**Kick-off: solar robot for the 7-in-1 space kit**

Retailers want a science kit for children from eight up, built, taken apart and rebuilt by hand. One set of pieces makes seven space models. This project is the robot: a solar-powered, snap-together figure that moves forward in sunlight and looks as if it walks. We expect to sell 100,000 kits a year.

Needs:
- Runs on sunlight alone, with no batteries: 2.5 V and 0.11 W in full sun.
- At least 50 mm/s on a smooth, level table in full sun.
- After three minutes of sun it keeps moving in shade for at least 30 s.
- Arms set by hand from hanging to 75° forward, solar panel from flat to 40°. Both stay where they are put.
- In every pose it stands on a table tilted by 3°.
- At most 145 mm wide, 90 mm deep with arms hanging, and 125 mm high; at most 100 g.
- Joints that are rebuilt hold a 15 N pull and come apart by hand below 50 N.
- Used dry, indoors and out. EN 71-1 and EN 62115 apply.

A sister team lays out the other six models and will hand over the clips and sockets that shared pieces must carry. The same drive must also roll their rover, faster than the robot. The rover's arches take wheels up to 16 mm across.

We mould small plastic parts and cut our own moulds. Two mating mouldings can differ by 0.15 mm, so fits have to live with that. We have no staff for gluing or driving screws, and the child does most of the building.

Factory cost should stay under 5 US dollars a kit, electrical parts included.

# The design

**A tenth of a watt**

Power settles most of this robot, so I start there. 2.5 V × 45 mA is 0.11 W, which a bought panel of 34 × 25 mm gives in full sun. I take 90 g for the robot, or 0.88 N. Rolling on a smooth table with both legs swinging should ask about 1.4 mN·m at wheels of 13.2 mm radius. A 3° slope adds 0.88 × sin 3° × 13.2 = 0.6 mN·m.

A 6 × 12 mm coreless motor has 25 Ω, gives 2.3 mN·m/A and idles on 18 mA. One motor for each leg would idle on 36 of my 45 mA, and cost twice. So there is one motor for everything.

Four spur stages of 32 to 9 teeth give 160:1. At 65% efficiency, 1.4 mN·m takes 1.4 / (160 × 0.65 × 2.3) = 6 mA above idle, so 24 mA. At this current the panel gives about 2.7 V, which leaves 2.45 V behind its diode, and the motor turns at (2.45 − 0.024 × 25) / 0.0023 = 804 rad/s, or 7,700 rpm. The wheels turn at 48 rpm and the robot rolls at 66 mm/s. At the panel's full 45 mA they get 6.5 mN·m. With three stages the motor would need 37 mA. A worm at about 30% would need 31 mA. Both leave less to charge a store with, and shorten its run in shade. A worm also has no faster shaft for the rover, while my third stage does: 171 rpm, or 125 mm/s on 14 mm tyres.

For shade I need 30 s × 24 mA = 0.72 C. Between 2.1 V and the 1 V at which the robot gives up, that is 0.65 F, so I buy a 1 F, 3 V supercapacitor. A 100 Ω resistor and a Schottky diode in its charging lead hold an empty store to about 21 mA. The robot then walks at once, at an estimated 41 rpm. The store holds at most ½ × 1 × 2.8² = 3.9 J, so I leave out a fuse.

**Feet that don't carry**

True walking on two feet loses quickly. The feet start 25 mm out from the middle, so lifting one drops the robot sideways. I let it roll on two toothed crank wheels and a small tail wheel, and only swing the legs. Each crank wheel carries a pin at 4.5 mm throw, half a turn from the other. The pin slides in a slotted link that hangs from a hip pivot 28.6 mm away, so each leg rocks by asin(4.5 / 28.6) = 9° either way. At the lowest point of the swing the toe clears the table by about 0.5 mm, less 0.1 mm of pivot play. That is not yet surely enough for a table, and not for carpet: three joints between link and foot, each 0.15 mm out, take 0.45 mm. The soles must be raised before release.

The crank axle sits 7 mm ahead of the centre of mass. Raising both arms moves that centre 3 mm forward, so an axle straight below it would let the robot fall on its face. With 4 mm left and the centre about 55 mm up, it tips at 4°. The price is that the wheels stand 3 mm ahead of the lower box.

**Two boxes and one mesh between them**

The core is two gearboxes, each split down the middle: the torso with three stages, and a lower box with the crank axle. The last mesh crosses from one to the other. Peg fits alone would let its centres wander, so the torso's bearing lobes sit between the flanks of forks in the lower box, with 0.04 mm each side. That is less than our scatter, so the toolmaker must ease the flanks on the first shots. Under the lobes 0.24 mm stays free, more than our 0.15 mm of scatter, so the box seats and its hooks click in. The seam hooks have 0.2 mm behind their windows for the same reason.

The five gears are moulded acetal, module 0.5. The load is small: 6.5 mN·m on an 8 mm pitch radius is 0.8 N. The step gears run on bought 1.5 mm steel pins. The output shaft and crank axle are cold-headed steel with round journals, a collar that stops the gear, and hexagon ends. The hexagons are smaller over their corners than the journals, so they pass through gear and bearing. They clock the cranks and bottom in blind sockets, so pushing a wheel on hard can't jam the train. Ball bearings would spend money on loads of a few newtons; the journals run in moulded holes.

**Poses held by plastic springs**

With no screws to tighten, each friction joint needs its own spring, softer than our scatter. At the shoulder, a slit and a slot free the back of the upper arm as a leaf. It presses on a 4.4 mm pivot with 0.25 mm of preload, for an estimated 11 mN·m. At the worst fit 0.10 mm is left, or 4.4 mN·m. The heavier arm, about 8 g at 30 mm, needs 2.4. The panel's tray snaps two pairs of jaws over 3.2 mm trunnions on the beam. I estimate 12 mN·m at 0.2 mm of preload, so 3 at the worst fit, against 0.8 of weight. Moulded stops end both ranges.

Most of what moves from model to model sits on friction pegs of 1.6 to 3.5 mm. Four narrow lands stand 0.04 mm or a little more over the socket, so only they are squeezed. The panel frame has four pegs in one tray. One goes in a round socket and three in slots that point at it, because the two mouldings shrink differently.

The structure is ABS with walls around 1.4 mm. Polystyrene is cheaper, but too brittle for hooks and leaves that bend at every rebuild. At 100,000 kits a year moulds pay, and they shape the pieces: shells part at their seams, draft is about 1°, and edges where the halves shut past each other mostly lean 3°. Shared pieces also carry the sister team's clips and sockets.

**Wires and building order**

The panel's red and black pair runs down the back to a two-pole plug in the backpack. A second pair charges the store, which parks on the right arm and has its own plug for the upper socket. The plugs are keyed with plus in the same place, so either drives the robot forward. The slots that pass the leads are 1.1 mm wide for 1.3 mm wire, which takes the pull off the solder. A small Schottky diode sits on the board between the two sockets, in the panel's minus lead. Without it, a store in the upper socket would also drain into a dark panel.

The right shells are joined first, then take motor, pins, shafts, gears and board. The left shells snap on, and a small clip closes the front seam. Wheels, cranks, links and hips follow, then tail, helmet, waist plate and legs, then beam, chest, arms and fins. The solar module and store go on last, soldered and shut beforehand. For service, a pin through its window frees a gearbox's hook, once the pieces that bridge the seam are off.

**Against the memo**

- Sunlight only, 2.5 V and 0.11 W: met.
- 50 mm/s: met by calculation, 66 mm/s, and 57 while an empty store charges.
- 30 s in shade: 1.1 C / 24 mA = 46 s; to be tested. The child first has to move the store from the arm to the backpack, and until then the robot stands still. "Keeps moving" is therefore open: either the buyer accepts the pause, or the store needs a lasting connection to the motor.
- Arms to 75° and panel to 40°: met, 85° and 45°. That they stay put is to be tested, also after long warmth: ABS springs relax, and at the worst fit a shoulder can lose only 45% of its hold. If an arm sags, its leaf must be stiffer.
- 3° tilt: met by estimate at 4°, arms raised. This margin is thin, so the first complete robot must be balanced to find its true centre, and the axle moved forward if needed.
- Size: met, 128 × 79 × 112 mm with arms hanging.
- 100 g: met by estimate, 90 g.
- 15 to 50 N joints: the hold is to be tested, and the upper limit is missed. I estimate 25 to 40 N for each peg and 20 N for a wheel, so a piece on two or more pegs takes 50 N or more in a straight pull and has to be rocked off. The pegs' grip is smaller than our scatter, so the toolmaker must ease them to size on the first shots. Before release, pegs that share a piece must each grip less, until the whole piece lets go between 15 and 50 N in pulls on several batches.
- EN 71-1 and EN 62115: to be tested.
- Dry use, indoors and out: not shown outdoors. Sunlight embrittles ABS, so hooks and leaves need a weathering test, and a UV-stabilised grade if they crack.
- Rover: missed. Its shaft is fast enough, but the output gear stands 1.35 mm beyond the 14 mm tyres, and still 0.35 mm beyond 16 mm ones. Before the kit is released, the output gear needs fewer teeth and the train must be worked out anew, so that all that hangs below the torso stays inside the rover's tyres. The model still has the present gear train, and its pegs still have their full grip.
- 5 dollars: not costed; all parts must be priced before we cut moulds. One motor, plain bearings, headed shafts and one cheap structural plastic serve it.

The robot only goes straight on, and has no switch: shade or a pulled plug stops it.

design.py (build123d, millimetres) builds the pieces and their assembly, and ends with product, the parts list, where each made piece names the folder of its shop programs. Its other words: bodies: what moves as one, the first standing still; joins: how the copies of a body hold; joints: a tree, each at 0 in the pose drawn; stops: copies that meet at the end of a range; loops: pins that close a linkage; couples: gears, screws, belts and cables; rolls: how it runs on the floor; cables: drawn only; order: each copy with the way it comes from, and how far; show: about six seconds of the product at work; along: threaded on before the wire is fixed; yearly: how many are made in a year; spec: the ratings, loads, sizes and flows of such a product; drives: what moves each axis. Part 1 of 3:

FILE: design.py
"""Solar space mech of a 7-in-1 snap-together kit: one motor rolls it on two crank wheels and swings its legs."""
import functools
import math

from build123d import *

# The robot faces -y and its left is +x. Outlines are lists of (u, v) or (u, v, corner radius).

# Mouldings in general
WALL, DRAFT, LEAD_IN = 1.4, 1.0, 0.3
CORNER, SHUT_OFF = WALL / 2, 3      # radius inside a shell, and the lean of edges along which the mould's halves shut
RELIEF, GRIP, LAND = 0.1, 0.04, 0.4      # a peg's core is smaller than its socket, and four lands of this width are larger; both grow with a large peg
CRUSH, RIB = 0.2, 0.5      # oversize and width of the ribs in the motor's seat, which is filled once
HOOK, BARB = 1.1, 0.4      # thickness of a snap hook's arm, and how far it catches
SLIP = 0.04
STEEL_GRIP, TYRE_GRIP = 0.01, 0.03      # a seat is smaller than its steel shaft, and a tyre than its hub, by this share
PLAY = 0.2       # running clearance, and end float
PEG, SMALL_PEG, LARGE_PEG, PIVOT = 2.5, 2.0, 3.0, 3.6
PEG_LENGTH, BOSS = 3.0, 4.4
SCRIBE, SCRIBE_DEPTH = 0.6, 0.3      # moulded panel lines

# Gear train: four stages of 32 : 9, 160 : 1 in all
# The contact ratio is 1.4, and 1.0 with all play and 0.1 of tolerance between the centres
MODULE, PINION_TEETH, WHEEL_TEETH = 0.5, 9, 32
PINION, WHEEL = (PINION_TEETH, 0.3, 0.94, 0.04), (WHEEL_TEETH, -0.3, 1.0, 0.1)      # teeth, shift and addendum in modules, thinning
PINION_FACE, WHEEL_FACE, GEAR_HUB, GEAR_HUB_LENGTH = 2.6, 2.0, 3.4, 2.6
STAGE = WHEEL_TEETH / PINION_TEETH
CENTRES = MODULE * (PINION_TEETH + WHEEL_TEETH) / 2
STAGE_ANGLES = (20, 79, 134, 28)      # from each shaft to the next, from the crank axle up to the motor
CRANK_AXIS = (-11.0, 13.2)      # 7 ahead of the centre of mass, and 4 with both arms raised; the wheels so stand out ahead of the lower box
SHAFTS = [CRANK_AXIS]
for angle in STAGE_ANGLES:
    SHAFTS.append((SHAFTS[-1][0] + CENTRES * math.cos(math.radians(angle)), SHAFTS[-1][1] + CENTRES * math.sin(math.radians(angle))))
_, OUTPUT_AXIS, SECOND_AXIS, FIRST_AXIS, MOTOR_AXIS = SHAFTS
GEAR_STEP = (PINION_FACE + WHEEL_FACE) / 2
OUTPUT_X = -4.9
SECOND_X, FIRST_X, PINION_X = (OUTPUT_X + k * GEAR_STEP for k in (1, 2, 3))
CRANK_GEAR_X = OUTPUT_X + 0.1
STEP_GEAR_LENGTH = PINION_FACE + WHEEL_FACE + GEAR_HUB_LENGTH
GEAR_PIN, GEAR_PIN_LENGTH, FIRST_PIN_X, SECOND_PIN_X = 1.5, 14, -3.8, -6.2
# Each shaft has round journals, a collar that stops its gear, and hexagon ends that bottom in its wheels
SHAFT, SHAFT_FLATS, OUTPUT_SHAFT_LENGTH = 2.0, 1.6, 22
AXLE, AXLE_FLATS, CRANK_AXLE_LENGTH = 2.4, 2.0, 31.8      # its hexagons clock the cranks half a turn apart
SHAFT_PLAY, SHAFT_POINT, COLLAR_RISE, COLLAR_WIDTH = 0.12, 0.2, 0.4, 1.0
OUTPUT_SEAT, CRANK_SEAT = (OUTPUT_X, OUTPUT_X + PINION_FACE + WHEEL_FACE), (CRANK_GEAR_X, CRANK_GEAR_X + WHEEL_FACE)
MOTOR_D, MOTOR_LENGTH, MOTOR_SHAFT, MOTOR_SHAFT_LENGTH, MOTOR_X = 6, 12, 0.8, 3.6, 1.6

# Torso: the upper gearbox; outlines in (y, z), widths from the seam
TORSO_TOP, TORSO_FLOOR, TORSO_FRONT, TORSO_BACK = 45, 27.5, -16.8, 9.8
CORE_HALF, SHOULDER_HALF, SPINE_HALF, BELT_Z = 13.2, 16.8, 6.6, 31.9
SPINE_FRONT, SPINE_BOTTOM, SPINE_BACK, PACK_BACK, LOBE = -8.8, 17.5, 17, 20.4, 6.0
SPINE_INNER, HUB_X, CRANK_HUB_X = SPINE_HALF - WALL, SPINE_HALF + PLAY, CORE_HALF + PLAY
TORSO = [(TORSO_FRONT, TORSO_FLOOR, 1.6), (TORSO_BACK, TORSO_FLOOR, 1.6), (TORSO_BACK, TORSO_TOP, 2), (TORSO_FRONT, TORSO_TOP, 2)]
TORSO_SHOULDER = [(-14.5, 36.3, 1.6), (TORSO_BACK - 0.05, 36.3, 1.6), (TORSO_BACK - 0.05, TORSO_TOP - 0.05, 2), (-14.5, TORSO_TOP - 0.05, 2)]
BACKPACK = [(SPINE_FRONT, SPINE_BOTTOM), (SPINE_BACK, SPINE_BOTTOM), (SPINE_BACK, 22.8), (PACK_BACK, 23.8, 1.6), (PACK_BACK, 39, 3), (15, 44.7, 2), (SPINE_FRONT, 44.7)]
GEAR_WAY_FRONT, GEAR_WAY_Z = -13.6, (13, 30)
TORSO_PEGS = [(-14.3, 42.5), (17.6, 33.9), (10.2, 20.4)]
COUPLING_PEG, HELMET_PEG, WAIST_PEG = (9.2, -12.6), (7, -6.5), (10.4, 41.2)      # (x, y), (x, y), (x, z)
BOARD_Y, BOARD_Z, BOARD_WIDTH, BOARD_HEIGHT, BOARD_THICK = 11.8, 34.3, 10, 17.4, 1.0
SOCKET_Z, SOCKET_PIN_OFFSET, SOCKET_TAIL, LEAD_PADS = (28.8, 39.2), 0.525, 3.4, (3, -0.3)
SOCKET_SIZE, SOCKET_MOUTH, PLUG_FLANGE, CONTACT_PITCH = (7.4, 5.75, 7), (6, 4.3, 5), (7.3, 4.8, 0.9), 2.5      # JST XH, two poles
PLUG_HEIGHT, MATED_HEIGHT, PLUG_KEY_X, PLUG_WIRE_HOLE = 7.7, 9.8, 1.7, (1.6, 1.5)

# Lower gearbox
LOWER_TOP, LOWER_FRONT, LOWER_BACK, KNEE_Z, HEEL_Z = TORSO_FLOOR, -21.1, 18.2, 15.5, 7.4
LOWER_BOX = [(-16.4, LOWER_TOP, 1.6), (-16.4, 22.6, 4), (LOWER_FRONT, 17.2, 8), (LOWER_FRONT, 2.6, 10.4), (9.8, 2.6, 2.5), (9.8, 10.4, 1.8), (SPINE_FRONT - 0.1, 8.3, 7.5), (SPINE_FRONT - 0.1, LOWER_TOP, 1.6)]
LOWER_TAIL = [(-11.5, 3), (8, 3), (LOWER_BACK, 4.8, 1.8), (LOWER_BACK, SPINE_BOTTOM, 1), (-11.5, SPINE_BOTTOM)]
LOWER_PEGS, AXLE_BOSS_X = [(-13.9, 24.7), (11.2, 6.3)], 9.5
CLIP_Y, CLIP_PEG, CLIP_PEG_X, CLIP_SIZE = LOWER_FRONT - 0.6, 1.6, 2.4, (8, 2.2)
SPARE_CLIP, SPARE_CLIP_MOUTH = (0, 5.8, 6.2, 8.8), (1.6, 4.4, 5.8, 7.8)      # (x, x, z, z) on the tail
# Hooks shut each gearbox at its back, and hold the lower one up against the torso
PACK_HOOK, TAIL_HOOK = (SPINE_BACK, 21.1), (LOWER_BACK, 7.6)      # (y of the back wall, z)
HOOK_WIDTH, HOOK_CATCH, HOOK_END = 2.4, 1.2, 3.2
BARB_X = -HOOK_CATCH - PLAY      # a square barb has room behind its window's edge to click in
LEDGE, LEDGE_HOOK_WIDTH = (9.3, 11.5, 10.4, 11.8), 3.5      # (y, y, z, z)
TAIL_SOCKET, TAIL_AXIS, TAIL_WHEEL, TAIL_WHEEL_WIDTH = (-3.7, 11.5), (31.5, 4.6), 9.2, 3.4
TAIL_ARM_X = (-1.9, -5.5)
TAIL_ARM = [(LOWER_BACK, 7.8), (LOWER_BACK, 14.6), (22, 14.6, 1.5), (24.6, 10.8), (26, 10.8, 0.4), (26, 9.8), (34.4, 8, 3), (34.4, 1.6, 2.8), (28.5, 1.6, 2), (22, 6.5, 3)]
PIN_HEAD, PIN_HEAD_HEIGHT, PIN_JOURNAL = 5.0, 1.2, 3.0

# Wheels, cranks and links
TYRE, TYRE_BORE, TYRE_WIDTH, HUB_FLANGE = 14, 10, 4, 1.0
CRANK_WHEEL, CRANK_TEETH, CRANK_X, CRANK_WIDTH, THROW = 2 * CRANK_AXIS[1], 44, 14.2, 2.6, 4.5
HIP_AXIS, LINK_X, LINK_THICK, LINK_PEG_Z = (-5.0, 41.2), 17.0, 1.6, 5.3
HIP_BEHIND, HIP_ABOVE = HIP_AXIS[0] - CRANK_AXIS[0], HIP_AXIS[1] - CRANK_AXIS[1]
LINK_SPAN, LINK_RAKE = math.hypot(HIP_BEHIND, HIP_ABOVE), math.degrees(math.atan2(HIP_BEHIND, HIP_ABOVE))
LINK_SWING = {side: math.degrees(math.atan2(HIP_BEHIND + side * THROW, HIP_ABOVE)) for side in (1, -1)}
LINK = [(-3.8, 7.4, 3.5), (3.8, 7.4, 3.5), (3.8, -7, 4), (3.2, -11, 4), (3.2, -17, 4), (3.8, -21, 4), (3.8, -37, 3.7), (-3.8, -37, 3.7), (-3.8, -21, 4), (-3.2, -17, 4), (-3.2, -11, 4), (-3.8, -7, 4)]
CAP, CAP_HEIGHT, CRANK_CAP_EARS = 5.6, 2.6, 4.6
CAP_X = LINK_X + LINK_THICK + PLAY

# Legs; outlines in (y, z) from the hip axis, in mid-stride
HIP_TOP = [(-4.7, -8, 2), (4.7, -8, 2), (4.7, 8, 3), (-4.7, 8, 3)]
LEG_SEAT_Y, LEG_FLOOR_Y = -10.4, -13.4
HIP = [(-5.6, 6.5, 4), (5.2, 6.5, 4), (6.8, -5, 12), (6, -15, 12), (0.5, -26.2, 3), (LEG_SEAT_Y, -16.8, 2.6), (LEG_SEAT_Y, -2, 2.6)]
HIP_X, HIP_DOME = (22.2, 30), [(15, 12), (24.2, 12), (24.2, 6.2), (30.4, -2, 14), (30.4, -30), (15, -30)]
HIP_SEAMS = (-3.1, -22.7)
HIP_PEGS, FOOT_PEGS = [(27.8, -6.2), (27.8, -13.6)], [(29.6, -1.6), (29.6, -9.9)]      # (x, z)
LEG_X, LEG_RING, LEG_RING_CENTRE = (24.7, 40.5), 32.2, (10, -8.4)
LEG_SIDE = [(-26, 15.6), (-9.6, 15.6), (-10.6, 7), (-11.4, -1.2), (-10.6, -8), (-10.9, -18.3), (-3, -25.9), (-3.4, -27.8), (-9.3, -35), (-26, -35)]
LEG_WINDOW = [(28.8, 11), (37, 11), (37, 7.4), (33, 7.4), (33, 2), (32.6, -13.4, 0.5), (37.6, -14, 1.5), (37.6, -25.8, 2), (26.7, -25.8), (26.7, 1.6), (28.8, 4.4)]
LEG_NOTCH, LEG_FLOOR, SHIN_PAD, LEG_TAB = (31, 34.2, 12.8, 17), (26, 31.9, -16, 0.6), (34.2, 38.6, -12.6, -4.2), (17.6, 25.7, 2.4, 7.2)
LEG_SEAMS, SHIN_LINES, CHEEK_TAB = (-2.6, -19.6, -29), (-7, -11), (39.1, 40.2, -7, -1.4)
LEG_TAB_Y, LEG_LUGS = -12.6, [(27.2, 28.5, 4.6, 8.2), (33.3, 35.4, 3.2, 7)]
FOOT_X, FOOT_BAR_X = (25.5, 35.5), (27.8, 31.4)
FOOT = [(-20, -26.6, 0.5), (-17.6, -25.9, 0.5), (-13.8, -31.4, 15), (-8, -36.3, 0.5), (-10.4, -39.5, 0.8), (-18, -38.2, 0.8)]      # both toes clear the floor all through the stride
FOOT_BAR = [(-19.6, -28), (-21.4, -17, 10), (-21.4, -7, 1), (-17, 1, 1), (LEG_FLOOR_Y, 1), (LEG_FLOOR_Y, -16, 2), (-18.2, -26.5)]

# Helmet and waist plate
HELMET_R, HELMET_TOP, HELMET_CROWN = 12.7, 60.9, 10.5
HELMET_SEAT = [(6, -2.4, 2.2), (6, 1.6, 2.2), (1.8, 7.7, 2.2)]      # under the beam
EAR, EAR_D, EAR_X = (-3.5, 6), 6.8, (10.5, 13.5)      # (y, z) on the helmet
WAIST_Y = (-26.8, -20.6)
WAIST_TOP = 57.2
WAIST_HALF = [(0, 38.6), (8.5, 43), (8.5, WAIST_TOP, 1), (13.8, WAIST_TOP, 1), (13.8, 38), (9.2, 34.8), (8, 38.2), (6.4, 38.2), (6.8, 32.2), (2, 31)]
CHEVRON_HALF = [(0, 35.6), (1.6, 35.6), (1.8, 38.4), (9.4, 42.4), (9.4, 44), (13.3, 46.4), (13.3, 38.3), (9.5, 35.6), (8.4, 38.7), (5.9, 38.7), (6.3, 32.6), (1.9, 31.5)]
ANTENNA = (11.6, WAIST_Y[1], 27)      # it lies in the parting face

# Beam, beam ends and fins
BEAM_HALF, BEAM_Y, BEAM_Z, BEAM_END_X = 29.6, (-9, 6), (62, 79.3), 36.3
BEAM_PEGS, BEAM_END_PEGS, CHEST_PEG = [(3.6, -6.5), (-3.6, -6.5), (0, -1.2)], [(-4, 66.8), (1, 74.5)], (18, 73)
BEAM_RIB, BEAM_RIB_Y = (10.6, 11.6), -5
SPARE_SOCKET = (-17, -11.6, 57)      # (x, x, z)
POST = [(11.8, 78.5), (18, 78.5), (18, 86.3, 0.5), (11.8, 86.3, 0.5)]
BEAM_END = [(BEAM_Y[0], 61.8, 0.5), (BEAM_Y[1], 61.8, 0.5), (BEAM_Y[1], 79.5, 1), (-6.5, 85.8, 2), (BEAM_Y[0], 85.8)]
CLAW_FRONT, CLAW_Z, CLAW_BORE, CLAW_GAP = -13.6, (79.8, 85.8), 4.0, 2.8
END_WINDOW, END_HOLE = (81.8, 3.8, 2.6), (33.2, 70.5, 1.3)
FIN_ROOT, FIN_PEG = (25, 70.5), 3.5      # (x, z)
FIN = [(2.2, -5.5, 0.5), (6.5, -2.5), (33, 26), (34, 29.4, 0.5), (32.6, 31.6), (33, 35.2, 0.5), (28, 42, 0.4), (25.2, 39.8), (24.4, 37.6), (19.8, 33), (2.2, 11.5)]      # (y, z) from its socket
FIN_SPINE, FIN_RIBS, FIN_RIB_PITCH, FIN_RIB_HALF = ((3, 3), (30.6, 34.2)), 5, 7.8, 7

# Chest and head
CHEST_R, CHEST_CENTRE_Y, CHEST_Z, CHEST_SEAM, CHEST_SLOPE, CHEST_EDGE = 35.8, -2.8, (61, 79.6), 69.4, 6, (4.6, 5.6)
CHEST_PEGS = [(26, -15), (-26, -15), (-17, -26)]
MOUTH_Z, MOUTH_X, STRUT = 66.1, (-13.5, 30.2), 1.0
STRUTS = [(-2.6, -4.6), (1.3, 3.1), (8.2, 7), (10.8, 11.6), (17.4, 16.8)]      # x at the foot and at the top
TEARDROP = [(11.3, 70.3, 2.2), (16.2, 70.3, 2.2), (17, 76.4, 0.8), (12.6, 75.6, 2.4)]
PORTS = [(9, 72, 2.4, 2.4, 1.1), (22.2, 72.2, 7, 3, 1.4)]      # x, z, width, height, corner
COCKPIT, CHEST_LINES, BROW_LINES = (0, -23.6, 14, 6, 2.8), range(-52, 53, 13), (-52, -39, -13, 0, 52)
BROW_RING, PORT_LINES, CHIN = (33.4, 70), (37, 46), (14.2, 70.9, 6)      # radius and angle each way; angles; x, z and diameter
CHEST_STEP, CHEST_VENTS, VENT_RADII = (35.1, 64.8), [(30, 35), (36.4, 37.6), (39, 40.2), (41.6, 46.6)], (34.2, 34.9)      # radius and z; angles
HEAD_AT, HEAD_R, HEAD_HEIGHT, FACE_Y, EYE_X = (0, -12.6, 79.6), 6.1, 7.2, -6.6, 2.6
CREST = [(-7, 3), (-7, 6.2, 1.5), (-1.5, 8.4, 5), (4, 7.6, 3), (5, 3)]

# Arms; outlines in (y, z) from the shoulder axis, with the arm hanging
SHOULDER_AXIS, ARM_SWING, ARM_RANGE = (-3.3, 78.5), {1: 22, -1: 29}, (-20, 85)      # degrees forward of plumb
UPPER_ARM_X, UPPER_ARM_DISC = (36.5, 42.3), 13.6
SHOULDER_PIVOT, STOP_RADII, STOP_ARC, STOP_HEIGHT = 4.4, (3.5, 5.4), 70, 1.9
EYE_SLIT, SLIT_ANGLE, LEAF_SLOT, LEAF_PRELOAD = 1.3, 30, ((0.7, -0.6), (3.1, -12.2)), 0.25
ARM_CAP_X = UPPER_ARM_X[1] - CAP_HEIGHT - PLAY / 2
UPPER_ARM = [(-5.6, -3, 1.5), (5.8, -3, 1.5), (6.5, -12.6, 0.5), (5.7, -13.6, 0.5), (6.7, -14.6, 0.5), (6.9, -18, 1.5), (4, -19.8, 1.5), (0, -17, 3), (-5.6, -7.2, 3)]
CARRIER_PEGS, SHELL_PEGS, FOREARM_PEGS = [(0.4, -8), (2.2, -14.5)], [(-2.7, 4), (2.7, 4)], [(6.5, -25.5), (6.5, -36.5)]
SHELL_X, SHELL_END, SHELL_CAP = (38.2, 47.4), [(-20, -20), (20, -20), (20, 18.2), (-20, 23.8)], (1, 6.4)
SHOULDER_SHELL = [(-7.2, -0.3, 8), (9.6, -0.3, 8), (13.6, 34, 6), (-3.6, 34, 6)]
SHELL_VENTS = [((-3.9, 2.6), (-4, 6.6)), ((6.4, 3.6), (7, 6.6))]
SHELL_CHEEK = [(-7.6, 1), (1, 1), (1, 12.6), (-9.2, 12.6, 4.5)]
BLOCK_X, CARRIER_X = (42.3, 52.4), (44.6, 48.2)
ARM_BLOCK = [(-4.8, -8, 0.4), (0.2, -1, 0.4), (5.4, -4.6, 0.4), (4.8, -17.5, 0.4), (-1.3, -18.6, 0.4)]
FRAME_BACK, CARRIER_MIDDLE = 10.4, sum(CARRIER_X) / 2
CARRIER = [(3.8, -8), (8, -9, 1), (11.5, -13.5, 1.5), (11.5, -17, 1.5), (7.5, -19.5, 2), (FRAME_BACK, -22, 1), (FRAME_BACK, -40.3, 1), (2.6, -40.3, 1), (2.6, -17.4)]
BALL_AT, BALL = (CARRIER_MIDDLE, 10.3, -10), 4.2
# z, front y, back y, x of the rim, x of the crest
FOREARM = [(0, 6.6, 9.2, 52.7, 53.9), (-3.5, 3.8, 12, 53.1, 56.3), (-9, 1.2, 14.2, 53.1, 59.8), (-16, -0.8, 15, 52.8, 62), (-24, -2.4, 15.2, 52.2, 62.6), (-32, -3, 15.2, 51.4, 61.6),
           (-40, -2.8, 15.2, 50.2, 59.4), (-48, -2, 15, 48.7, 56), (-57, -0.6, 13.6, 46.8, 51.5)]
FOREARM_RIM = (53.3, -6, 220)      # x and z of its highest point, radius
WRIST = [(-10, 8), (25, 8), (25, -64.5), (-10, -44.5)]
FOREARM_SEAMS = (-7.6, -28)
FOREARM_PANELS = [(1.4, 3.6, -17.2, -10.8, 0.6), (10.8, 13, -17.2, -10.8, 0.6), (-1, 1.4, -45.4, -38, 0.8), (5.2, 7.8, -35.6, -18.6, 0.4)]
FOREARM_PADS = [(51.2, 56.6, [(0.4, -19.6), (-2.4, -20.2, 1), (-4.8, -24.5, 2), (-5.6, -31.6, 1.5), (-3.2, -34.2, 1), (0, -33)]),
                (49.8, 55.6, [(12.4, -27), (16.4, -28.6, 1.5), (17.6, -35, 6), (16.4, -41.5, 1.5), (12.4, -42.5)])]
FOREARM_LAMP, FOREARM_STUB, FOREARM_PORT = [(56, -7), (62.2, -8.6, 1), (64.2, -12.4, 2), (63.2, -16.6, 1), (58, -19)], (8.6, -39.4, 5.2), (3.4, 9.4, -48, -43.2, 1.5)
WRIST_BAR = ((-2.9, -52.1), (3.6, -55.9))

# Store; from its parking socket. The case opens sideways, across the ways in which it is pulled off the arm and out of the backpack
HOLDER_AT, HOLDER_X, HOLDER_SEAM, HOLDER_Z, HOLDER_LENGTH = (-CARRIER_MIDDLE, FRAME_BACK, -34.8), (-4.1, 4.9), 3.8, (-4.5, 6.7), 20.4
STORE_PLUG_AT = (0, 14.8, 4.7)      # high enough for the plug to seat before the holder meets the backpack
STORE, STORE_LENGTH, STORE_ROOM, STORE_Y = 6.3, 12, (6.9, 13.6), 2.8      # the room takes the largest can, 6.8 x 13.5
LID_PEG, LID_PEGS = 1.6, [(5.5, 5.1), (18.4, -2.7)]

# Solar module; lying flat
PANEL_AXIS, PANEL_TILT, PANEL_RANGE = (8.6, 81.5), 27, (0, 45)
BARREL_HALF, TRUNNION, TRUNNION_LENGTH = 6.2, 3.2, 4.5
JAW_AT, JAW_WIDTH, JAW_HALF, JAW_TIP = (4.7, -3.2), 4, 2.7, 4.6      # two pairs of sprung jaws snap on the beam's trunnions; (y, z) on the tray
JAW_X = BARREL_HALF + PLAY + JAW_WIDTH / 2
JAW_SLOT, JAW_MOUTH, JAW_PRELOAD = 2.4, 2.6, 0.2
JAW_FRONT, JAW_HEEL = 3.3, (0.6, 2.4)      # the front jaws stop the module: they are thicker, and taper between these depths under the axis to pass the beam's edge
TRAY_Z, FRAME_THICK = (3.0, 6.8), 1.3
TRAY_HALF = [(7, -5.8, 20), (18, -3, 3), (21, 7, 10), (21, 23, 6), (19, 28.8, 2.5)]
TRAY_LIP = [(-9, 28), (17, 28), (17, 29.6, 0.5), (4, 31.6, 60), (-9, 29.6, 0.5)]
PANEL_SIZE, PANEL_Y = (34, 25, 2), 14.4      # a flat cell
FRAME_PEGS, FRAME_PEG, FRAME_PEG_LENGTH = [(10, -1.6), (19, 19)], 1.6, 2.6
FRAME_SLOT = (FRAME_PEG + 0.5, FRAME_PEG - GRIP / 2)      # narrower than a socket, as it grips two lands only
LEAD_HOLES = [(-7, 19), (-14, 21.5)]
SLEEVE_AT, SLEEVE, SLEEVE_LENGTH = (-20.5, 21, 37), 4, 26
WIRE, WIRE_GRIP = 1.3, 1.1      # the slots of tray and holder pinch the leads, which relieves their solder

SIDE, FRONT, TOP = (lambda u, v, w: Vector(w, u, v)), (lambda u, v, w: Vector(u, w, v)), (lambda u, v, w: Vector(u, v, w))
X, Y, Z = Vector(1, 0, 0), Vector(0, 1, 0), Vector(0, 0, 1)
CUT, KEEP = Mode.SUBTRACT, Mode.INTERSECT


def rect(u0, u1, v0, v1, r=0):
    return [(u0, v0, r), (u1, v0, r), (u1, v1, r), (u0, v1, r)]


def centred(u, v, width, height, r=0):
    return rect(u - width / 2, u + width / 2, v - height / 2, v + height / 2, r)


def both_sides(half):
    """An outline from its half at positive u."""
    return half + [(-p[0], *p[1:]) for p in reversed(half) if p[0]]


def strip(a, b, width, r=0):
    across = (Vector(*b) - Vector(*a)).normalized().cross(Z) * (width / 2)
    return [(*tuple(Vector(*p) + across * k)[:2], r) for p, k in ((a, 1), (b, 1), (b, -1), (a, -1))]


def polar(radius, angle):
    return radius * math.cos(math.radians(angle)), radius * math.sin(math.radians(angle))


def sketch(view, outline, level, inset=0.0):
    """The outline with its corner radii, drawn at that level and set in all round."""
    points = [Vector(*p[:2]) for p in outline]
    hand = math.copysign(1, sum(a.cross(b).Z for a, b in zip(points, points[1:] + points[:1])))
    corners = []
    for k, point in enumerate(points):
        into, onward = (point - points[k - 1]).normalized(), (points[(k + 1) % len(points)] - point).normalized()
        point = point + Z.cross(into + onward) * (hand * inset / (1 + into.dot(onward)))
        turn = math.atan2(into.cross(onward).Z, into.dot(onward))
        radius = outline[k][2] if len(outline[k]) > 2 else 0
        radius = radius and max(radius - inset * hand * math.copysign(1, turn), 0.15)
        reach, rise = radius * math.tan(abs(turn) / 2), radius * (1 / math.cos(turn / 2) - 1)
        arc = [point - into * reach, point + (onward - into).normalized() * rise, point + onward * reach] if radius else [point]
        corners.append([view(p.X, p.Y, level) for p in arc])
    edges = []
    for corner, following in zip(corners, corners[1:] + corners[:1]):
        edges += [Edge.make_three_point_arc(*corner)] if len(corner) == 3 else []
        edges.append(Edge.make_line(corner[-1], following[0]))
    return Wire(edges)


def prism(view, outline, start, end, inset=0.0, draft=DRAFT, edge=0.0, bevel=0.0):
    """The outline drawn out from start to end, where it is narrower by the draft and may have a round or bevelled edge."""
    way, slope = math.copysign(1, end - start), math.tan(math.radians(draft))
    narrow = inset + abs(end - start) * slope
    levels = [(start, inset), (end - way * bevel, narrow - bevel * slope), (end, narrow + bevel)] if bevel else [(start, inset), (end, narrow)]
    solid = Solid.make_loft([sketch(view, outline, *level) for level in levels], ruled=True)
    if edge:
        solid = solid.fillet(edge, solid.faces().sort_by(Axis((0, 0, 0), view(0, 0, way)))[-1].edges())
    return solid


def pad(view, outline, start, end, **form):
    add(prism(view, outline, start, end, **form))


def parted_pad(view, outline, start, parting, end, **form):
    """A pad that is drafted both ways from the parting; form holds for its end."""
    pad(view, outline, parting, start)
    pad(view, outline, parting, end, **form)


def pocket(view, outline, start, end, **form):
    add(prism(view, outline, start, end, **form), mode=CUT)


def hollow(view, outline, start, end, wall, draft=DRAFT):
    """The room inside a shell of that outline, with all its corners rounded."""
    least = CORNER + wall + abs(end - start) * math.tan(math.radians(draft)) + 0.1
    pocket(view, [(*p[:2], max((least, *p[2:]))) for p in outline], start, end, inset=wall, draft=draft, edge=CORNER)


def opening(outline, ceiling):
    """An opening in a gearbox shell, from its seam up to the ceiling; its edges lean for the shut-off."""
    return prism(SIDE, outline, ceiling, -1, inset=0.1, draft=-SHUT_OFF)


def turned(at, way, profile):
    """A body of revolution about the line from at along way; profile: (radius, distance) corners, with radii."""
    return Plane(Vector(at), z_dir=way).location * Solid.revolve(Face(sketch(FRONT, profile, 0)), 360, Axis.Z)


def rod(at, way, d, length, draft=0.0):
    """A cylinder that widens by the draft as it leaves at."""
    return turned(at, way, [(0, 0), (d / 2, 0), (d / 2 + length * math.tan(math.radians(draft)), length), (0, length)])


def boss(at, way, d, length):
    """A boss from its free end back to the wall that carries it."""
    add(rod(at, way, d, length, DRAFT * 0.6))


def stud(at, way, d, length):
    """A boss with a broken edge, from the wall out."""
    add(turned(at, way, [(0, -0.5), (d / 2, -0.5), (d / 2 - length * math.tan(math.radians(DRAFT)), length, LEAD_IN), (0, length)]))


def pin(at, way, d, length, root=0.5, lead_in=LEAD_IN):
    return turned(at, way, [(0, -root), (d / 2, -root), (d / 2, length - lead_in), (d / 2 - lead_in, length), (0, length)])


def ribs(at, way, spots, length):
    """Ribs along way, at these spots about at, each with a tapered nose."""
    frame = Plane(Vector(at), z_dir=way).location
    return [frame * turned((*spot, 0), Z, [(0, 0), (RIB / 2, 0), (RIB / 2, length - 0.4), (RIB / 2 - 0.15, length), (0, length)]) for spot in spots]


def peg(at, way, d=PEG, length=PEG_LENGTH, root=0.5):
    """A friction peg for a socket of diameter d, with a pilot. Its lands hold 25 to 40 N by size and stay under the yield of ABS, so they spring back at each rebuild.
    The toolmaker leaves them small, and eases their grooves until the first shots hold so."""
    size = max(d / PEG, 1)
    half, grip = LAND * size / 2, GRIP * size
    cross = both_sides([(half, -d), (half, -half), (d, -half), (d, half), (half, half), (half, d)])
    crests = pin(at, way, d + grip, min(length, PEG_LENGTH) * 0.75, root, (grip + RELIEF) / 2 + 0.02)
    add(pin(at, way, d - RELIEF, length, root, LEAD_IN - RELIEF).fuse(crests & Plane(Vector(at), z_dir=way).location * prism(TOP, cross, -root - 1, length, draft=0)))


def pivot(at, way, length, d=PIVOT):
    """A journal, and beyond its shoulder the peg for the cap that keeps its link or arm on."""
    add(pin(at, way, d, length, lead_in=0.05))
    peg(Vector(at) + way * length, way, PEG, CAP_HEIGHT - 0.1)


def land(at, way, to_rim, width=PEG + 0.3, reach=PEG_LENGTH + 1, draft=DRAFT):
    """The room between a wall's rim and what stands out of it at at. It turns the wall's draft round, so that the core draws, and its other sides lean for the shut-off."""
    depth, length = to_rim.length * math.tan(math.radians(draft)) + 0.01, to_rim.length + 0.1
    floor, lean = (length * math.tan(math.radians(angle)) for angle in (0.6, SHUT_OFF))
    ends = [sketch(TOP, rect(-depth, reach, -width / 2, width / 2), 0), sketch(TOP, rect(-depth - floor, reach + lean, -width / 2 - lean, width / 2 + lean), length)]
    return Plane(Vector(at), x_dir=way, z_dir=to_rim).location * Solid.make_loft(ends, ruled=True)


def bore(at, way, d, depth, lead_in=LEAD_IN * 0.7, clear=0.3):
    add(turned(at, way, [(0, -clear), (d / 2 + lead_in, -clear), (d / 2 + lead_in, 0), (d / 2, lead_in), (d / 2, depth), (0, depth)]), mode=CUT)


def socket(at, way, d=PEG, depth=PEG_LENGTH + 0.4):
    bore(at, way, d, depth)


def steel_seat(at, way, d, depth):
    bore(at, way, d * (1 - STEEL_GRIP), depth)


def corners(flats):
    return flats / math.cos(math.radians(30))


def hex_socket(flats, start, end):
    """A blind seat along z, on whose floor a shaft's end stops. The hexagon drives, and three ribs hold with about 20 N."""
    pocket(TOP, [polar(corners(flats + RELIEF) / 2, 60 * k) for k in range(6)], start - 1, end, draft=0)
    add(ribs((0, 0, end + 0.2), -Z, [polar((flats - GRIP + RIB) / 2, 30 + 120 * k) for k in range(3)], 2.3))
    add(turned((0, 0, start), Z, [(0, -0.1), (corners(flats) / 2 + 0.25, -0.1), (flats / 2 - 0.1, LEAD_IN), (0, LEAD_IN)]), mode=CUT)


def scribe(line, under):
    """A panel line: what lies in line, down to the body under the skin."""
    add(line.cut(under), mode=CUT)


def other_hand(piece):
    with BuildPart() as mirrored:
        add(piece.mirror(Plane.YZ))
    return mirrored.part


def spur(teeth, shift, addendum, thinning, start, width):
    """Involute teeth of 20 degrees, with the first tooth on +x."""
    pitch = MODULE * teeth / 2
    base, root, tip = pitch * math.cos(math.radians(20)), pitch + MODULE * (shift - 1.25), pitch + MODULE * (shift + addendum)
    involute = lambda r: math.tan(a := math.acos(min(base / r, 1))) - a
    thick = MODULE * (math.pi / 2 + 2 * shift * math.tan(math.radians(20))) - thinning
    half = lambda r: math.degrees(thick / (2 * pitch) + involute(pitch) - involute(r))
    radii = [max(base, root), (max(base, root) + tip) / 2, tip]
    edges = []
    for k in range(teeth):
        at = lambda r, a: Vector(*polar(r, 360 * k / teeth + a), start)
        rise, fall = [at(r, -half(r)) for r in radii], [at(r, half(r)) for r in reversed(radii)]
        edges += [Edge.make_line(at(root, -half(root)), rise[0]), Edge.make_line(fall[-1], at(root, half(root)))] if root < base else []
        edges += [Edge.make_three_point_arc(*rise), Edge.make_line(rise[-1], fall[0]), Edge.make_three_point_arc(*fall)]
        edges.append(Edge.make_line(at(root, half(root)), at(root, 360 / teeth - half(root))))
    return Solid.extrude(Face(Wire(edges)), Z * width)


# ---------------------------------------------------------------- gearboxes

def shell_pegs(spots, side, inside):
    """The right shell has the pegs, the left one their sockets."""
    for y, z in spots:
        add(rod((0, y, z), X, BOSS - 0.3, SHOULDER_HALF, DRAFT * 0.6) & inside)
        if side > 0:
            socket((0, y, z), X, SMALL_PEG, PEG_LENGTH + 0.2)
        else:
            peg((0, y, z), -X, SMALL_PEG)


def hook_taper(back, z, end):
    """A hook and the way to its barb widen from the catch to the side wall, for the shut-off."""
    width = lambda x: HOOK_WIDTH - 0.2 + 2 * max(x - BARB_X, 0) * math.tan(math.radians(SHUT_OFF))
    return prism(FRONT, [(x, z + k * width(x) / 2) for k in (1, -1) for x in (-HOOK_END - 0.1, BARB_X, end)[::k]], back - 5, back, draft=0)


def hook_blade(back, z):
    """The way through the left side wall to the back of a hook's barb."""
    catch, end, arm, wall = BARB_X, SPINE_HALF + 0.1, back - 2.5, back - 1.25
    profile = [(catch, arm), (end, arm - 0.08), (end, wall + 0.08), (0, wall), (catch, wall + catch * math.tan(math.radians(SHUT_OFF)))]
    return prism(TOP, profile, z - HOOK_WIDTH, z + HOOK_WIDTH, draft=0) & hook_taper(back, z, end + 1)


def hook_window(back, z):
    return prism(FRONT, rect(HOOK_CATCH, HOOK_END + PLAY, z - HOOK_WIDTH / 2 - 0.1, z + HOOK_WIDTH / 2 + 0.1), back - 2.1, back + 0.1, draft=-DRAFT)


def seam_hook(back, z, side):
    """The left shell's hook reaches across the seam and snaps into the right one's window, through which a pin frees it."""
    if side > 0:
        root, arm, catch, crest = SPINE_INNER + 0.5, back - 2.5, BARB_X, back - 1.8 + BARB
        profile = [(root, arm - HOOK), (-HOOK_END, arm - HOOK + 0.1), (-HOOK_END, arm), (catch - 0.4, crest), (catch, crest), (catch, arm), (root, arm)]
        add(prism(TOP, profile, z - HOOK_WIDTH, z + HOOK_WIDTH, draft=0) & hook_taper(back, z, root + 0.1))
        add(hook_blade(back, z), mode=CUT)
    else:
        pad(SIDE, rect(back - 1.9, back - 0.8, z - HOOK_WIDTH / 2 - 1.3, z + HOOK_WIDTH / 2 + 1.3), SPINE_INNER + 0.5, 0)
        add(hook_window(back, z), mode=CUT)


def bearing_lobe(room=0.0):
    """The torso's wall round the output shaft. The flanks of a fork in the lower box hold it, and so keep the last mesh's centres; room under it lets the box seat and its hooks click in."""
    return centred(OUTPUT_AXIS[0], OUTPUT_AXIS[1] + 1 - room, LOBE, LOBE + 2, LOBE / 2 - 0.1)


def torso_openings():
    """The way for the gears, and the windows for the two sockets."""
    return [opening(rect(GEAR_WAY_FRONT, 8.6, *GEAR_WAY_Z), SPINE_INNER),
            opening(centred(PACK_BACK, SOCKET_Z[0], 5, SOCKET_SIZE[1] + 0.6), SOCKET_SIZE[0] / 2 + 0.4),
            opening(rect(12.4, 23, SOCKET_Z[1] - 3.2, 47), SPINE_INNER)]


def torso_lands():
    """Under the pegs for lower box and helmet."""
    return [land((*COUPLING_PEG, TORSO_FLOOR), -Z, -X * COUPLING_PEG[0]), land((*HELMET_PEG, TORSO_TOP), Z, -X * HELMET_PEG[0])]


@functools.cache
def torso_shell(side):
    """A half of the upper gearbox, built toward +x; side is 1 for the left and -1 for the right."""
    inner = CORE_HALF - WALL
    inside = prism(SIDE, TORSO, -1, CORE_HALF - 0.7, inset=0.7).fuse(prism(SIDE, TORSO_SHOULDER, -1, SHOULDER_HALF - 0.7, inset=0.6), prism(SIDE, BACKPACK, -1, SPINE_HALF - 0.7, inset=0.6))
    skin = prism(SIDE, TORSO, -2, CORE_HALF - SCRIBE_DEPTH, inset=SCRIBE_DEPTH, edge=1).fuse(prism(SIDE, BACKPACK, -2, SPINE_HALF - SCRIBE_DEPTH, inset=SCRIBE_DEPTH, bevel=0.3))
    with BuildPart() as shell:
        pad(SIDE, TORSO, 0, CORE_HALF, edge=1.2)
        pad(SIDE, BACKPACK, 0, SPINE_HALF, bevel=0.4)
        scribe(prism(SIDE, centred(0, BELT_Z, 44, SCRIBE + 0.2), CORE_HALF + 1, -1, draft=0.6), skin)
        pad(SIDE, TORSO_SHOULDER, 1, SHOULDER_HALF, edge=1.2)
        pad(SIDE, bearing_lobe(), SPINE_INNER, SPINE_HALF)
        pocket(SIDE, TORSO, -1, inner, inset=WALL)
        pocket(SIDE, TORSO_SHOULDER, -1, SHOULDER_HALF - WALL, inset=WALL - 0.1)
        pocket(SIDE, BACKPACK, -1, SPINE_INNER, inset=WALL - 0.1)
        add(torso_openings(), mode=CUT)
        # The lug that keys the helmet
        pad(SIDE, rect(5.4, 7.8, TORSO_TOP - 0.5, TORSO_TOP + 1.4, 0.4), 0, 1.3)
        # The hook across the seam with its raised bar, and the hook under the lower box's ledge, which a pull of 20 N frees
        pad(SIDE, centred(SPINE_BACK + 0.1, PACK_HOOK[1] - 0.4, 1.2, 3.2, 0.3), 0, HOOK_CATCH - 0.1)
        seam_hook(*PACK_HOOK, side)
        face, catch = LEDGE[1] + SLIP, LEDGE[2]
        pad(SIDE, [(face, SPINE_BOTTOM + 0.5), (face, catch + 0.1), (face - BARB - 0.15, catch - 0.3), (face + 0.3, catch - 1.5), (face + HOOK, catch - 1.5), (face + HOOK, SPINE_BOTTOM + 0.5)],
            0, LEDGE_HOOK_WIDTH, draft=0.6)
        # Ribs that shut in the board
        for y in (BOARD_Y - 0.6, BOARD_Y + BOARD_THICK + 0.6):
            pad(SIDE, centred(y, BOARD_Z, 1, BOARD_HEIGHT - 5), SPINE_INNER + 0.5, BOARD_WIDTH / 2 - 0.9)
        pad(SIDE, centred(BOARD_Y + BOARD_THICK / 2, BOARD_Z - BOARD_HEIGHT / 2 - 0.6, 3, 1), SPINE_INNER + 0.5, BOARD_WIDTH / 2 - 0.9)
        # Bosses for the gear pins
        stud((SPINE_HALF, *SECOND_AXIS), X, BOSS - 0.8, 2.8)
        for axis, gear_x, pin_x in ((FIRST_AXIS, FIRST_X, FIRST_PIN_X), (SECOND_AXIS, SECOND_X, SECOND_PIN_X)):
            face = (gear_x + STEP_GEAR_LENGTH if side > 0 else -gear_x) + PLAY
            pin_end = pin_x + GEAR_PIN_LENGTH if side > 0 else -pin_x
            add(rod((face, *axis), X, BOSS - 0.6, CORE_HALF, 0.6) & inside)
            bore((face, *axis), X, GEAR_PIN + SLIP, pin_end - face + (PLAY if side > 0 else 0))
        bore((SPINE_INNER, *OUTPUT_AXIS), X, SHAFT + SHAFT_PLAY, 2 * WALL)
        # Seat of the motor with a slot for its leads, and the post that traps it
        if side < 0:
            seat, motor_back = 2.5, MOTOR_LENGTH - MOTOR_X
            cradle = [(MOTOR_AXIS[0] + k * (MOTOR_D / 2 + 1.2), z, r) for k, z, r in ((-1, MOTOR_AXIS[1] - 4.2, 4), (1, MOTOR_AXIS[1] - 4.2, 4), (1, TORSO_TOP, 0), (-1, TORSO_TOP, 0))]
            add(prism(SIDE, cradle, SHOULDER_HALF, seat, inset=-0.1, draft=0.6) & inside)
            add(rod((motor_back, *MOTOR_AXIS), -X, MOTOR_D + SLIP, motor_back, 0.6), mode=CUT)
            add(ribs((motor_back + 0.2, *MOTOR_AXIS), -X, [polar((MOTOR_D - CRUSH + RIB) / 2, 45 + 90 * k) for k in range(4)], motor_back - seat - 0.2))
            add(rod((SHOULDER_HALF - WALL - 0.2, *MOTOR_AXIS), -X, MOTOR_D - 3, 6, DRAFT), mode=CUT)
            pocket(SIDE, rect(MOTOR_AXIS[0], MOTOR_AXIS[0] + 4.8, MOTOR_AXIS[1] - 1.1, MOTOR_AXIS[1] + 1.1), seat - 0.5, SHOULDER_HALF - WALL - 0.4)
        else:
            face = MOTOR_X + MOTOR_SHAFT_LENGTH + PLAY
            boss((face, *MOTOR_AXIS), X, PEG, SHOULDER_HALF - 1 - face)
        shell_pegs(TORSO_PEGS, side, inside)
        # Hip pivot, and the pegs and socket for lower box, helmet and waist plate
        pivot((SHOULDER_HALF, *HIP_AXIS), X, CAP_X - SHOULDER_HALF)
        add(torso_lands(), mode=CUT)
        peg((*COUPLING_PEG, TORSO_FLOOR), -Z, root=0.8)
        peg((*HELMET_PEG, TORSO_TOP), Z, root=0.8)
        add(prism(SIDE, rect(TORSO_FRONT, TORSO_FRONT + 4.5, WAIST_PEG[1] - 2.4, TORSO_TOP), SHOULDER_HALF, WAIST_PEG[0] - 2.3) & inside)
        socket((WAIST_PEG[0], TORSO_FRONT + 0.2, WAIST_PEG[1]), Y, depth=PEG_LENGTH + 0.1)
    return shell.part


def make_torso_left():
    return torso_shell(1)


def make_torso_right():
    return other_hand(torso_shell(-1))


def spare_clip_mouth():
    return prism(FRONT, rect(*SPARE_CLIP_MOUTH), LOWER_BACK + 0.1, LOWER_BACK + 1.7, draft=-DRAFT)


def lower_opening():
    """The way for the gears and the torso's hooks."""
    return opening(rect(GEAR_WAY_FRONT, LEDGE[1] + 2.2, *GEAR_WAY_Z), SPINE_INNER)

@functools.cache
def lower_shell(side):
    """A half of the lower gearbox, built toward +x."""
    inner, skin = CORE_HALF - WALL, prism(SIDE, LOWER_BOX, -2, CORE_HALF - 0.4, inset=0.4, edge=0.8)
    with BuildPart() as shell:
        pad(SIDE, LOWER_BOX, 0, CORE_HALF, edge=1.3)
        scribe(prism(SIDE, rect(LOWER_FRONT - 1, -14.6, KNEE_Z - 0.5, KNEE_Z + 0.5), CORE_HALF + 1, -1, draft=0.6), skin)
        scribe(prism(SIDE, centred(7, HEEL_Z, 8, SCRIBE), CORE_HALF + 1, SPINE_HALF - 1, draft=0.6), skin)
        pad(SIDE, LOWER_TAIL, 0, SPINE_HALF, bevel=0.4)
        pad(SIDE, centred(CLIP_Y + 0.8, KNEE_Z, 1.6, CLIP_SIZE[1] + 0.8), 0, CLIP_SIZE[0] / 2 + 0.4)
        hollow(SIDE, LOWER_BOX, -1, inner, WALL - 0.1)
        hollow(SIDE, LOWER_TAIL, -1, SPINE_INNER, WALL - 0.1)
        add(lower_opening(), mode=CUT)
        pocket(SIDE, bearing_lobe(PLAY), SPINE_INNER - 0.5, SPINE_HALF + 0.1, inset=-SLIP, draft=0)
        pad(SIDE, rect(*LEDGE), SPINE_INNER + 0.5, 0, draft=0.6)
        # Bearing of the crank axle
        boss((AXLE_BOSS_X, *CRANK_AXIS), X, BOSS, inner - AXLE_BOSS_X + 0.2)
        stud((CORE_HALF - 1, *CRANK_AXIS), X, BOSS, 1)
        add(rod((AXLE_BOSS_X, *CRANK_AXIS), -X, AXLE + 0.8, AXLE_BOSS_X, DRAFT), mode=CUT)
        bore((AXLE_BOSS_X, *CRANK_AXIS), X, AXLE + SHAFT_PLAY, CORE_HALF - AXLE_BOSS_X + 1, clear=0.01)
        shell_pegs(LOWER_PEGS, side, prism(SIDE, LOWER_BOX, -1, CORE_HALF - 0.8, inset=0.7).fuse(prism(SIDE, LOWER_TAIL, -1, SPINE_HALF - 0.7, inset=0.6)))
        # Sockets for the torso, the closing clip and the tail arm, and a clip that the other models use
        pad(SIDE, centred(COUPLING_PEG[1], LOWER_TOP - 2.5, 5.8, 3.4), inner + 0.5, COUPLING_PEG[0] - 2.4)
        socket((*COUPLING_PEG, LOWER_TOP - 0.15), -Z, depth=PEG_LENGTH)
        socket((CLIP_PEG_X, CLIP_Y, KNEE_Z), Y, CLIP_PEG, 2.6)
        if side < 0:
            pad(SIDE, centred(LOWER_BACK - 2.4, TAIL_SOCKET[1], 3.6, LARGE_PEG + 2.2), SPINE_INNER + 0.5, 1.2)
            socket((-TAIL_SOCKET[0], LOWER_BACK, TAIL_SOCKET[1]), -Y, LARGE_PEG, PEG_LENGTH + 0.2)
        else:
            pad(SIDE, rect(LOWER_BACK - 1, LOWER_BACK + 1.6, *SPARE_CLIP[2:], 0.3), *SPARE_CLIP[:2])
            add(spare_clip_mouth(), mode=CUT)
        seam_hook(*TAIL_HOOK, side)
    return shell.part


def make_lower_box_left():
    return lower_shell(1)


def make_lower_box_right():
    return other_hand(lower_shell(-1))


def make_closing_clip():
    with BuildPart() as clip:
        pad(FRONT, centred(0, 0, *CLIP_SIZE, 0.4), 0, -1.2)
        for side in (1, -1):
            pad(FRONT, centred(side * (CLIP_SIZE[0] / 2 - 0.4), -0.2, 1.2, CLIP_SIZE[1] + 1, 0.3), 0, -1.6)
            peg((side * CLIP_PEG_X, 0, 0), Y, CLIP_PEG, 2)
    return clip.part


def make_motor_pinion():
    with BuildPart() as pinion:
        add(spur(*PINION, 0, PINION_FACE))
        bore((0, 0, 0), Z, MOTOR_SHAFT - 0.02, PINION_FACE + 1)
    return pinion.part


def make_step_gear():
    with BuildPart() as gear:
        add(spur(*PINION, 0, PINION_FACE))
        add(spur(*WHEEL, PINION_FACE, WHEEL_FACE))
        add(rod((0, 0, STEP_GEAR_LENGTH), -Z, GEAR_HUB, GEAR_HUB_LENGTH))
        add(rod((0, 0, 0), Z, GEAR_PIN + SHAFT_PLAY, STEP_GEAR_LENGTH), mode=CUT)
    return gear.part


def make_output_gear():
    with BuildPart() as gear:
        add(spur(*PINION, 0, PINION_FACE))
        add(spur(*WHEEL, PINION_FACE, WHEEL_FACE))
        steel_seat((0, 0, PINION_FACE + WHEEL_FACE), -Z, SHAFT, 6)
    return gear.part


def make_crank_gear():
    with BuildPart() as gear:
        add(spur(*WHEEL, 0, WHEEL_FACE))
        steel_seat((0, 0, WHEEL_FACE), -Z, AXLE, 3)
    return gear.part


def shaft_profile(d, flats, length, hub, seat):
    """(radius, z) from end to end: point, hexagon over its corners, journal, collar."""
    tip, radius, collar = corners(flats) / 2, d / 2, d / 2 + COLLAR_RISE
    end = [(0, length / 2), (tip - SHAFT_POINT, length / 2), (tip, length / 2 - SHAFT_POINT), (tip, hub), (radius, hub - SHAFT_POINT)]
    return [(r, -z) for r, z in end] + [(radius, seat[1]), (collar, seat[1]), (collar, seat[1] + COLLAR_WIDTH), (radius, seat[1] + COLLAR_WIDTH)] + end[::-1]


def headed_shaft(d, flats, length, hub, seat):
    with BuildPart() as shaft:
        add(turned((0, 0, 0), Z, shaft_profile(d, flats, length, hub, seat)))
        for side in (1, -1):
            with BuildSketch(Plane.XY.offset(side * hub)) as waste:
                Circle(d)
                RegularPolygon(corners(flats) / 2, 6, mode=CUT)
            extrude(waste.sketch, amount=side * length / 2, mode=CUT)
    return shaft.part


OUTPUT_SHAFT = (SHAFT, SHAFT_FLATS, OUTPUT_SHAFT_LENGTH, HUB_X, OUTPUT_SEAT)
CRANK_AXLE = (AXLE, AXLE_FLATS, CRANK_AXLE_LENGTH, CRANK_HUB_X, CRANK_SEAT)


def make_output_shaft():      # knurled under its gear
    return headed_shaft(*OUTPUT_SHAFT)


def make_crank_axle():      # knurled under its gear
    return headed_shaft(*CRANK_AXLE)


def make_gear_pin():
    with BuildPart() as axle:
        Cylinder(GEAR_PIN / 2, GEAR_PIN_LENGTH, align=(Align.CENTER, Align.CENTER, Align.MIN))
        chamfer(axle.edges().filter_by(GeomType.CIRCLE), GEAR_PIN / 10)
    return axle.part


def make_motor():
    with BuildPart() as case:
        Cylinder(MOTOR_D / 2, MOTOR_LENGTH, align=(Align.CENTER, Align.CENTER, Align.MAX))
        chamfer(case.edges().filter_by(GeomType.CIRCLE), 0.2)
        Hole(MOTOR_SHAFT / 2 + 0.02, MOTOR_LENGTH - 2)
    return case.part


def make_motor_rotor():
    with BuildPart() as rotor:
        add(rod((0, 0, MOTOR_SHAFT_LENGTH), -Z, MOTOR_SHAFT, MOTOR_SHAFT_LENGTH + MOTOR_LENGTH - 2.05))
    return rotor.part


def make_socket_board():
    with BuildPart() as board:
        with BuildSketch():
            Rectangle(BOARD_WIDTH, BOARD_HEIGHT)
            with Locations([(side * CONTACT_PITCH / 2, z - BOARD_Z + SOCKET_PIN_OFFSET) for z in SOCKET_Z for side in (1, -1)]):
                Circle(0.5, mode=CUT)
            with Locations([(side * LEAD_PADS[0], LEAD_PADS[1]) for side in (1, -1)]):
                Circle(0.35, mode=CUT)
        extrude(amount=BOARD_THICK)
    return board.part


def make_board_diode():      # SOD-123
    with BuildPart() as diode:
        Box(2.7, 1.6, 1.1, align=(Align.CENTER, Align.CENTER, Align.MIN))
        Box(3.7, 0.6, 0.15, align=(Align.CENTER, Align.CENTER, Align.MIN))
    return diode.part


def make_socket():      # JST B2B-XH-A
    with BuildPart() as header:
        Box(*SOCKET_SIZE, align=(Align.CENTER, Align.CENTER, Align.MIN))
        with Locations((0, 0, SOCKET_SIZE[2])):
            Box(*SOCKET_MOUTH, align=(Align.CENTER, Align.CENTER, Align.MAX), mode=CUT)
        for side in (1, -1):
            add(rod((side * CONTACT_PITCH / 2, SOCKET_PIN_OFFSET, -SOCKET_TAIL), Z, 0.85, SOCKET_TAIL + 6))
            pocket(TOP, centred(side * PLUG_KEY_X, SOCKET_SIZE[1] / 2, 1, 2), SOCKET_SIZE[2] + 1, SOCKET_SIZE[2] - SOCKET_MOUTH[2] + 0.5, draft=0)
    return header.part


def make_plug():      # JST XHP-2; its keys let it in one way only, with plus at +x
    with BuildPart() as housing:
        Box(*PLUG_FLANGE, align=(Align.CENTER, Align.CENTER, Align.MIN))
        Box(SOCKET_MOUTH[0] + 0.02, SOCKET_MOUTH[1] + 0.02, PLUG_HEIGHT, align=(Align.CENTER, Align.CENTER, Align.MIN))
        for side in (1, -1):
            add(rod((side * CONTACT_PITCH / 2, -SOCKET_PIN_OFFSET, 3.5), Z, 0.87, 6), mode=CUT)
            add(rod((side * CONTACT_PITCH / 2, -SOCKET_PIN_OFFSET, 0), Z, *PLUG_WIRE_HOLE), mode=CUT)
            pad(TOP, centred(side * PLUG_KEY_X, -SOCKET_MOUTH[1] / 2, 0.8, 1.2), 2.4, PLUG_HEIGHT - 0.8, draft=0)
    return housing.part


# ---------------------------------------------------------------- wheels, cranks and links

def make_wheel_hub():
    height, seat = HUB_FLANGE + TYRE_WIDTH + PLAY, TYRE_BORE * (1 + TYRE_GRIP) / 2
    with BuildPart() as hub:
        add(turned((0, 0, 0), Z, [(0, 0), (6, 0), (6, HUB_FLANGE), (seat + 0.02, HUB_FLANGE), (seat - 0.02, height - LEAD_IN), (TYRE_BORE / 2 - LEAD_IN, height),
                                  (3.8, height), (3.7, WALL), (2.2, WALL), (2.1, height), (0, height)]))
        hex_socket(SHAFT_FLATS, 0, OUTPUT_SHAFT_LENGTH / 2 - HUB_X)
    return hub.part


def make_tyre():
    with BuildPart() as tyre:
        with BuildSketch(Plane.XZ):
            with Locations(((TYRE + TYRE_BORE) / 4, TYRE_WIDTH / 2)):
                RectangleRounded((TYRE - TYRE_BORE) / 2, TYRE_WIDTH, 0.5)
        revolve(axis=Axis.Z)
    return tyre.part


def make_crank_wheel():
    radius, hub = CRANK_WHEEL / 2, CRANK_X - CRANK_HUB_X
    with BuildPart() as wheel:
        with BuildSketch():
            Circle(radius)
            with PolarLocations(radius, CRANK_TEETH):
                Rectangle(0.9, 0.8, mode=CUT)
        extrude(amount=CRANK_WIDTH)
        add(turned((0, 0, 0), Z, [(2.6, -0.1), (2.7, CRANK_WIDTH - WALL), (radius - 2.1, CRANK_WIDTH - WALL), (radius - 2, -0.1)]), mode=CUT)
        boss((0, 0, -hub), Z, BOSS, hub + 0.5)
        pivot((THROW, 0, CRANK_WIDTH), Z, CAP_X - CRANK_X - CRANK_WIDTH)
        hex_socket(AXLE_FLATS, -hub, CRANK_AXLE_LENGTH / 2 - CRANK_X)
    return wheel.part


def make_link():
    with BuildPart() as link:
        pad(SIDE, LINK, 0, LINK_THICK)
        bore((0, 0, 0), X, PIVOT + PLAY, 3)
        pocket(SIDE, centred(0, -LINK_SPAN, PIVOT + PLAY, 2 * THROW + PIVOT + 0.6, PIVOT / 2), -1, 3, draft=0)
        for z in (LINK_PEG_Z, -LINK_PEG_Z):
            peg((LINK_THICK, 0, z), X, SMALL_PEG, PEG_LENGTH - 0.2)
    return link.part


def make_retaining_cap():
    with BuildPart() as cap:
        stud((0, 0, 0.5), Z, CAP, CAP_HEIGHT - 0.5)
        socket((0, 0, 0), Z, depth=CAP_HEIGHT + 1)
    return cap.part


def make_crank_cap():
    with BuildPart() as cap:
        pad(TOP, centred(0, 0, 3.6, 2 * CRANK_CAP_EARS + 3.6, 1.7), 0, 1.1)
        stud((0, 0, 0.5), Z, CAP, CAP_HEIGHT - 0.5)
        for y in (CRANK_CAP_EARS, -CRANK_CAP_EARS):
            stud((0, y, 1.1), Z, 2.2, CAP_HEIGHT - 1.2)
        socket((0, 0, 0), Z, depth=CAP_HEIGHT + 1)
    return cap.part


def make_tail_arm():
    inner, outer = TAIL_ARM_X
    with BuildPart() as arm:
        parted_pad(SIDE, TAIL_ARM, inner, TAIL_SOCKET[0], outer, bevel=0.3)
        pocket(SIDE, [(20.4, 9.4), (20.4, 12.4), (21.4, 12.4), (23.8, 8.8), (28, 7.6), (28, 4), (23, 7.8)], outer - 0.1, outer + 1.8)
        peg((TAIL_SOCKET[0], LOWER_BACK, TAIL_SOCKET[1]), -Y, LARGE_PEG)
        socket((inner, *TAIL_AXIS), -X, depth=5)
    return arm.part


def make_tail_wheel():
    with BuildPart() as wheel:
        Cylinder(TAIL_WHEEL / 2, TAIL_WHEEL_WIDTH, align=(Align.CENTER, Align.CENTER, Align.MIN))
        fillet(wheel.edges().filter_by(GeomType.CIRCLE), 1)
        bore((0, 0, 0), Z, PIVOT + PLAY, TAIL_WHEEL_WIDTH + 1)
        add(rod((0, 0, PIN_JOURNAL - 2 * PLAY), Z, PIN_HEAD + 2 * PLAY, 2, DRAFT), mode=CUT)
    return wheel.part


def make_push_pin():
    """Axle of the tail wheel. The shoulder of its journal stops on the arm, and leaves the wheel its float."""
    with BuildPart() as axle:
        stud((0, 0, 0.5), Z, PIN_HEAD, PIN_HEAD_HEIGHT - 0.5)
        add(pin((0, 0, 0), -Z, PIVOT, PIN_JOURNAL, lead_in=0.1))
        peg((0, 0, -PIN_JOURNAL), -Z)
    return axle.part


# ---------------------------------------------------------------- legs

def hip_lands():
    return [land((x, LEG_SEAT_Y, z), -Y, X * (HIP_X[0] - x), SMALL_PEG + 0.3) for x, z in HIP_PEGS]


@functools.cache
def make_hip_left():
    rim, crest = HIP_X
    seat, (top_y, top_z, _) = LINK_X + LINK_THICK, HIP_TOP[0]
    dome = lambda inset: prism(FRONT, HIP_DOME, -15, 15, inset=inset, draft=0)
    room = prism(SIDE, HIP, rim - 1, crest - WALL, inset=WALL, edge=0.6) & dome(WALL)
    skin = prism(SIDE, HIP, rim - 2, crest - SCRIBE_DEPTH, inset=SCRIBE_DEPTH, edge=1.7) & dome(SCRIBE_DEPTH)
    with BuildPart() as hip:
        pad(SIDE, HIP, rim, crest, edge=2)
        add(dome(0), mode=KEEP)
        for z in HIP_SEAMS:
            scribe(prism(TOP, rect(rim - 1, 32, -7, 9), z, z + SCRIBE, draft=0), skin)
        parted_pad(SIDE, HIP_TOP, seat, rim, 24.6, edge=1)
        add(room & prism(SIDE, [(-20, 20), (top_y - 0.1, 20), (top_y - 0.1, top_z - 0.1), (20, top_z - 0.1), (20, -40), (-20, -40)], rim - 2, crest), mode=CUT)
        add(prism(SIDE, centred(0, 0, CAP + 1, CAP + 0.8, 2), seat - 1, crest) & prism(FRONT, [(15, 4), (23.8, 4), (28.4, -2), (28.4, -4), (15, -4)], -5, 5, draft=0), mode=CUT)
        for reach, depth in ((LINK_PEG_Z, 4.4), (-LINK_PEG_Z, 9.6)):
            y, z = polar(reach, 90 - LINK_RAKE)
            socket((seat, y, z), X, SMALL_PEG)
            add(rod((seat + depth, y, z), -X, SMALL_PEG - 0.6, depth - 3, DRAFT), mode=CUT)
        boss((rim, 0, -13), X, BOSS, crest - rim - 1)
        add(rod((crest - WALL - 0.2, 0, -13), -X, PEG - 0.1, crest - rim, DRAFT), mode=CUT)
        add(hip_lands(), mode=CUT)
        for x, z in HIP_PEGS:
            peg((x, LEG_SEAT_Y, z), -Y, SMALL_PEG, PEG_LENGTH - 0.2, root=1.2)
    return hip.part
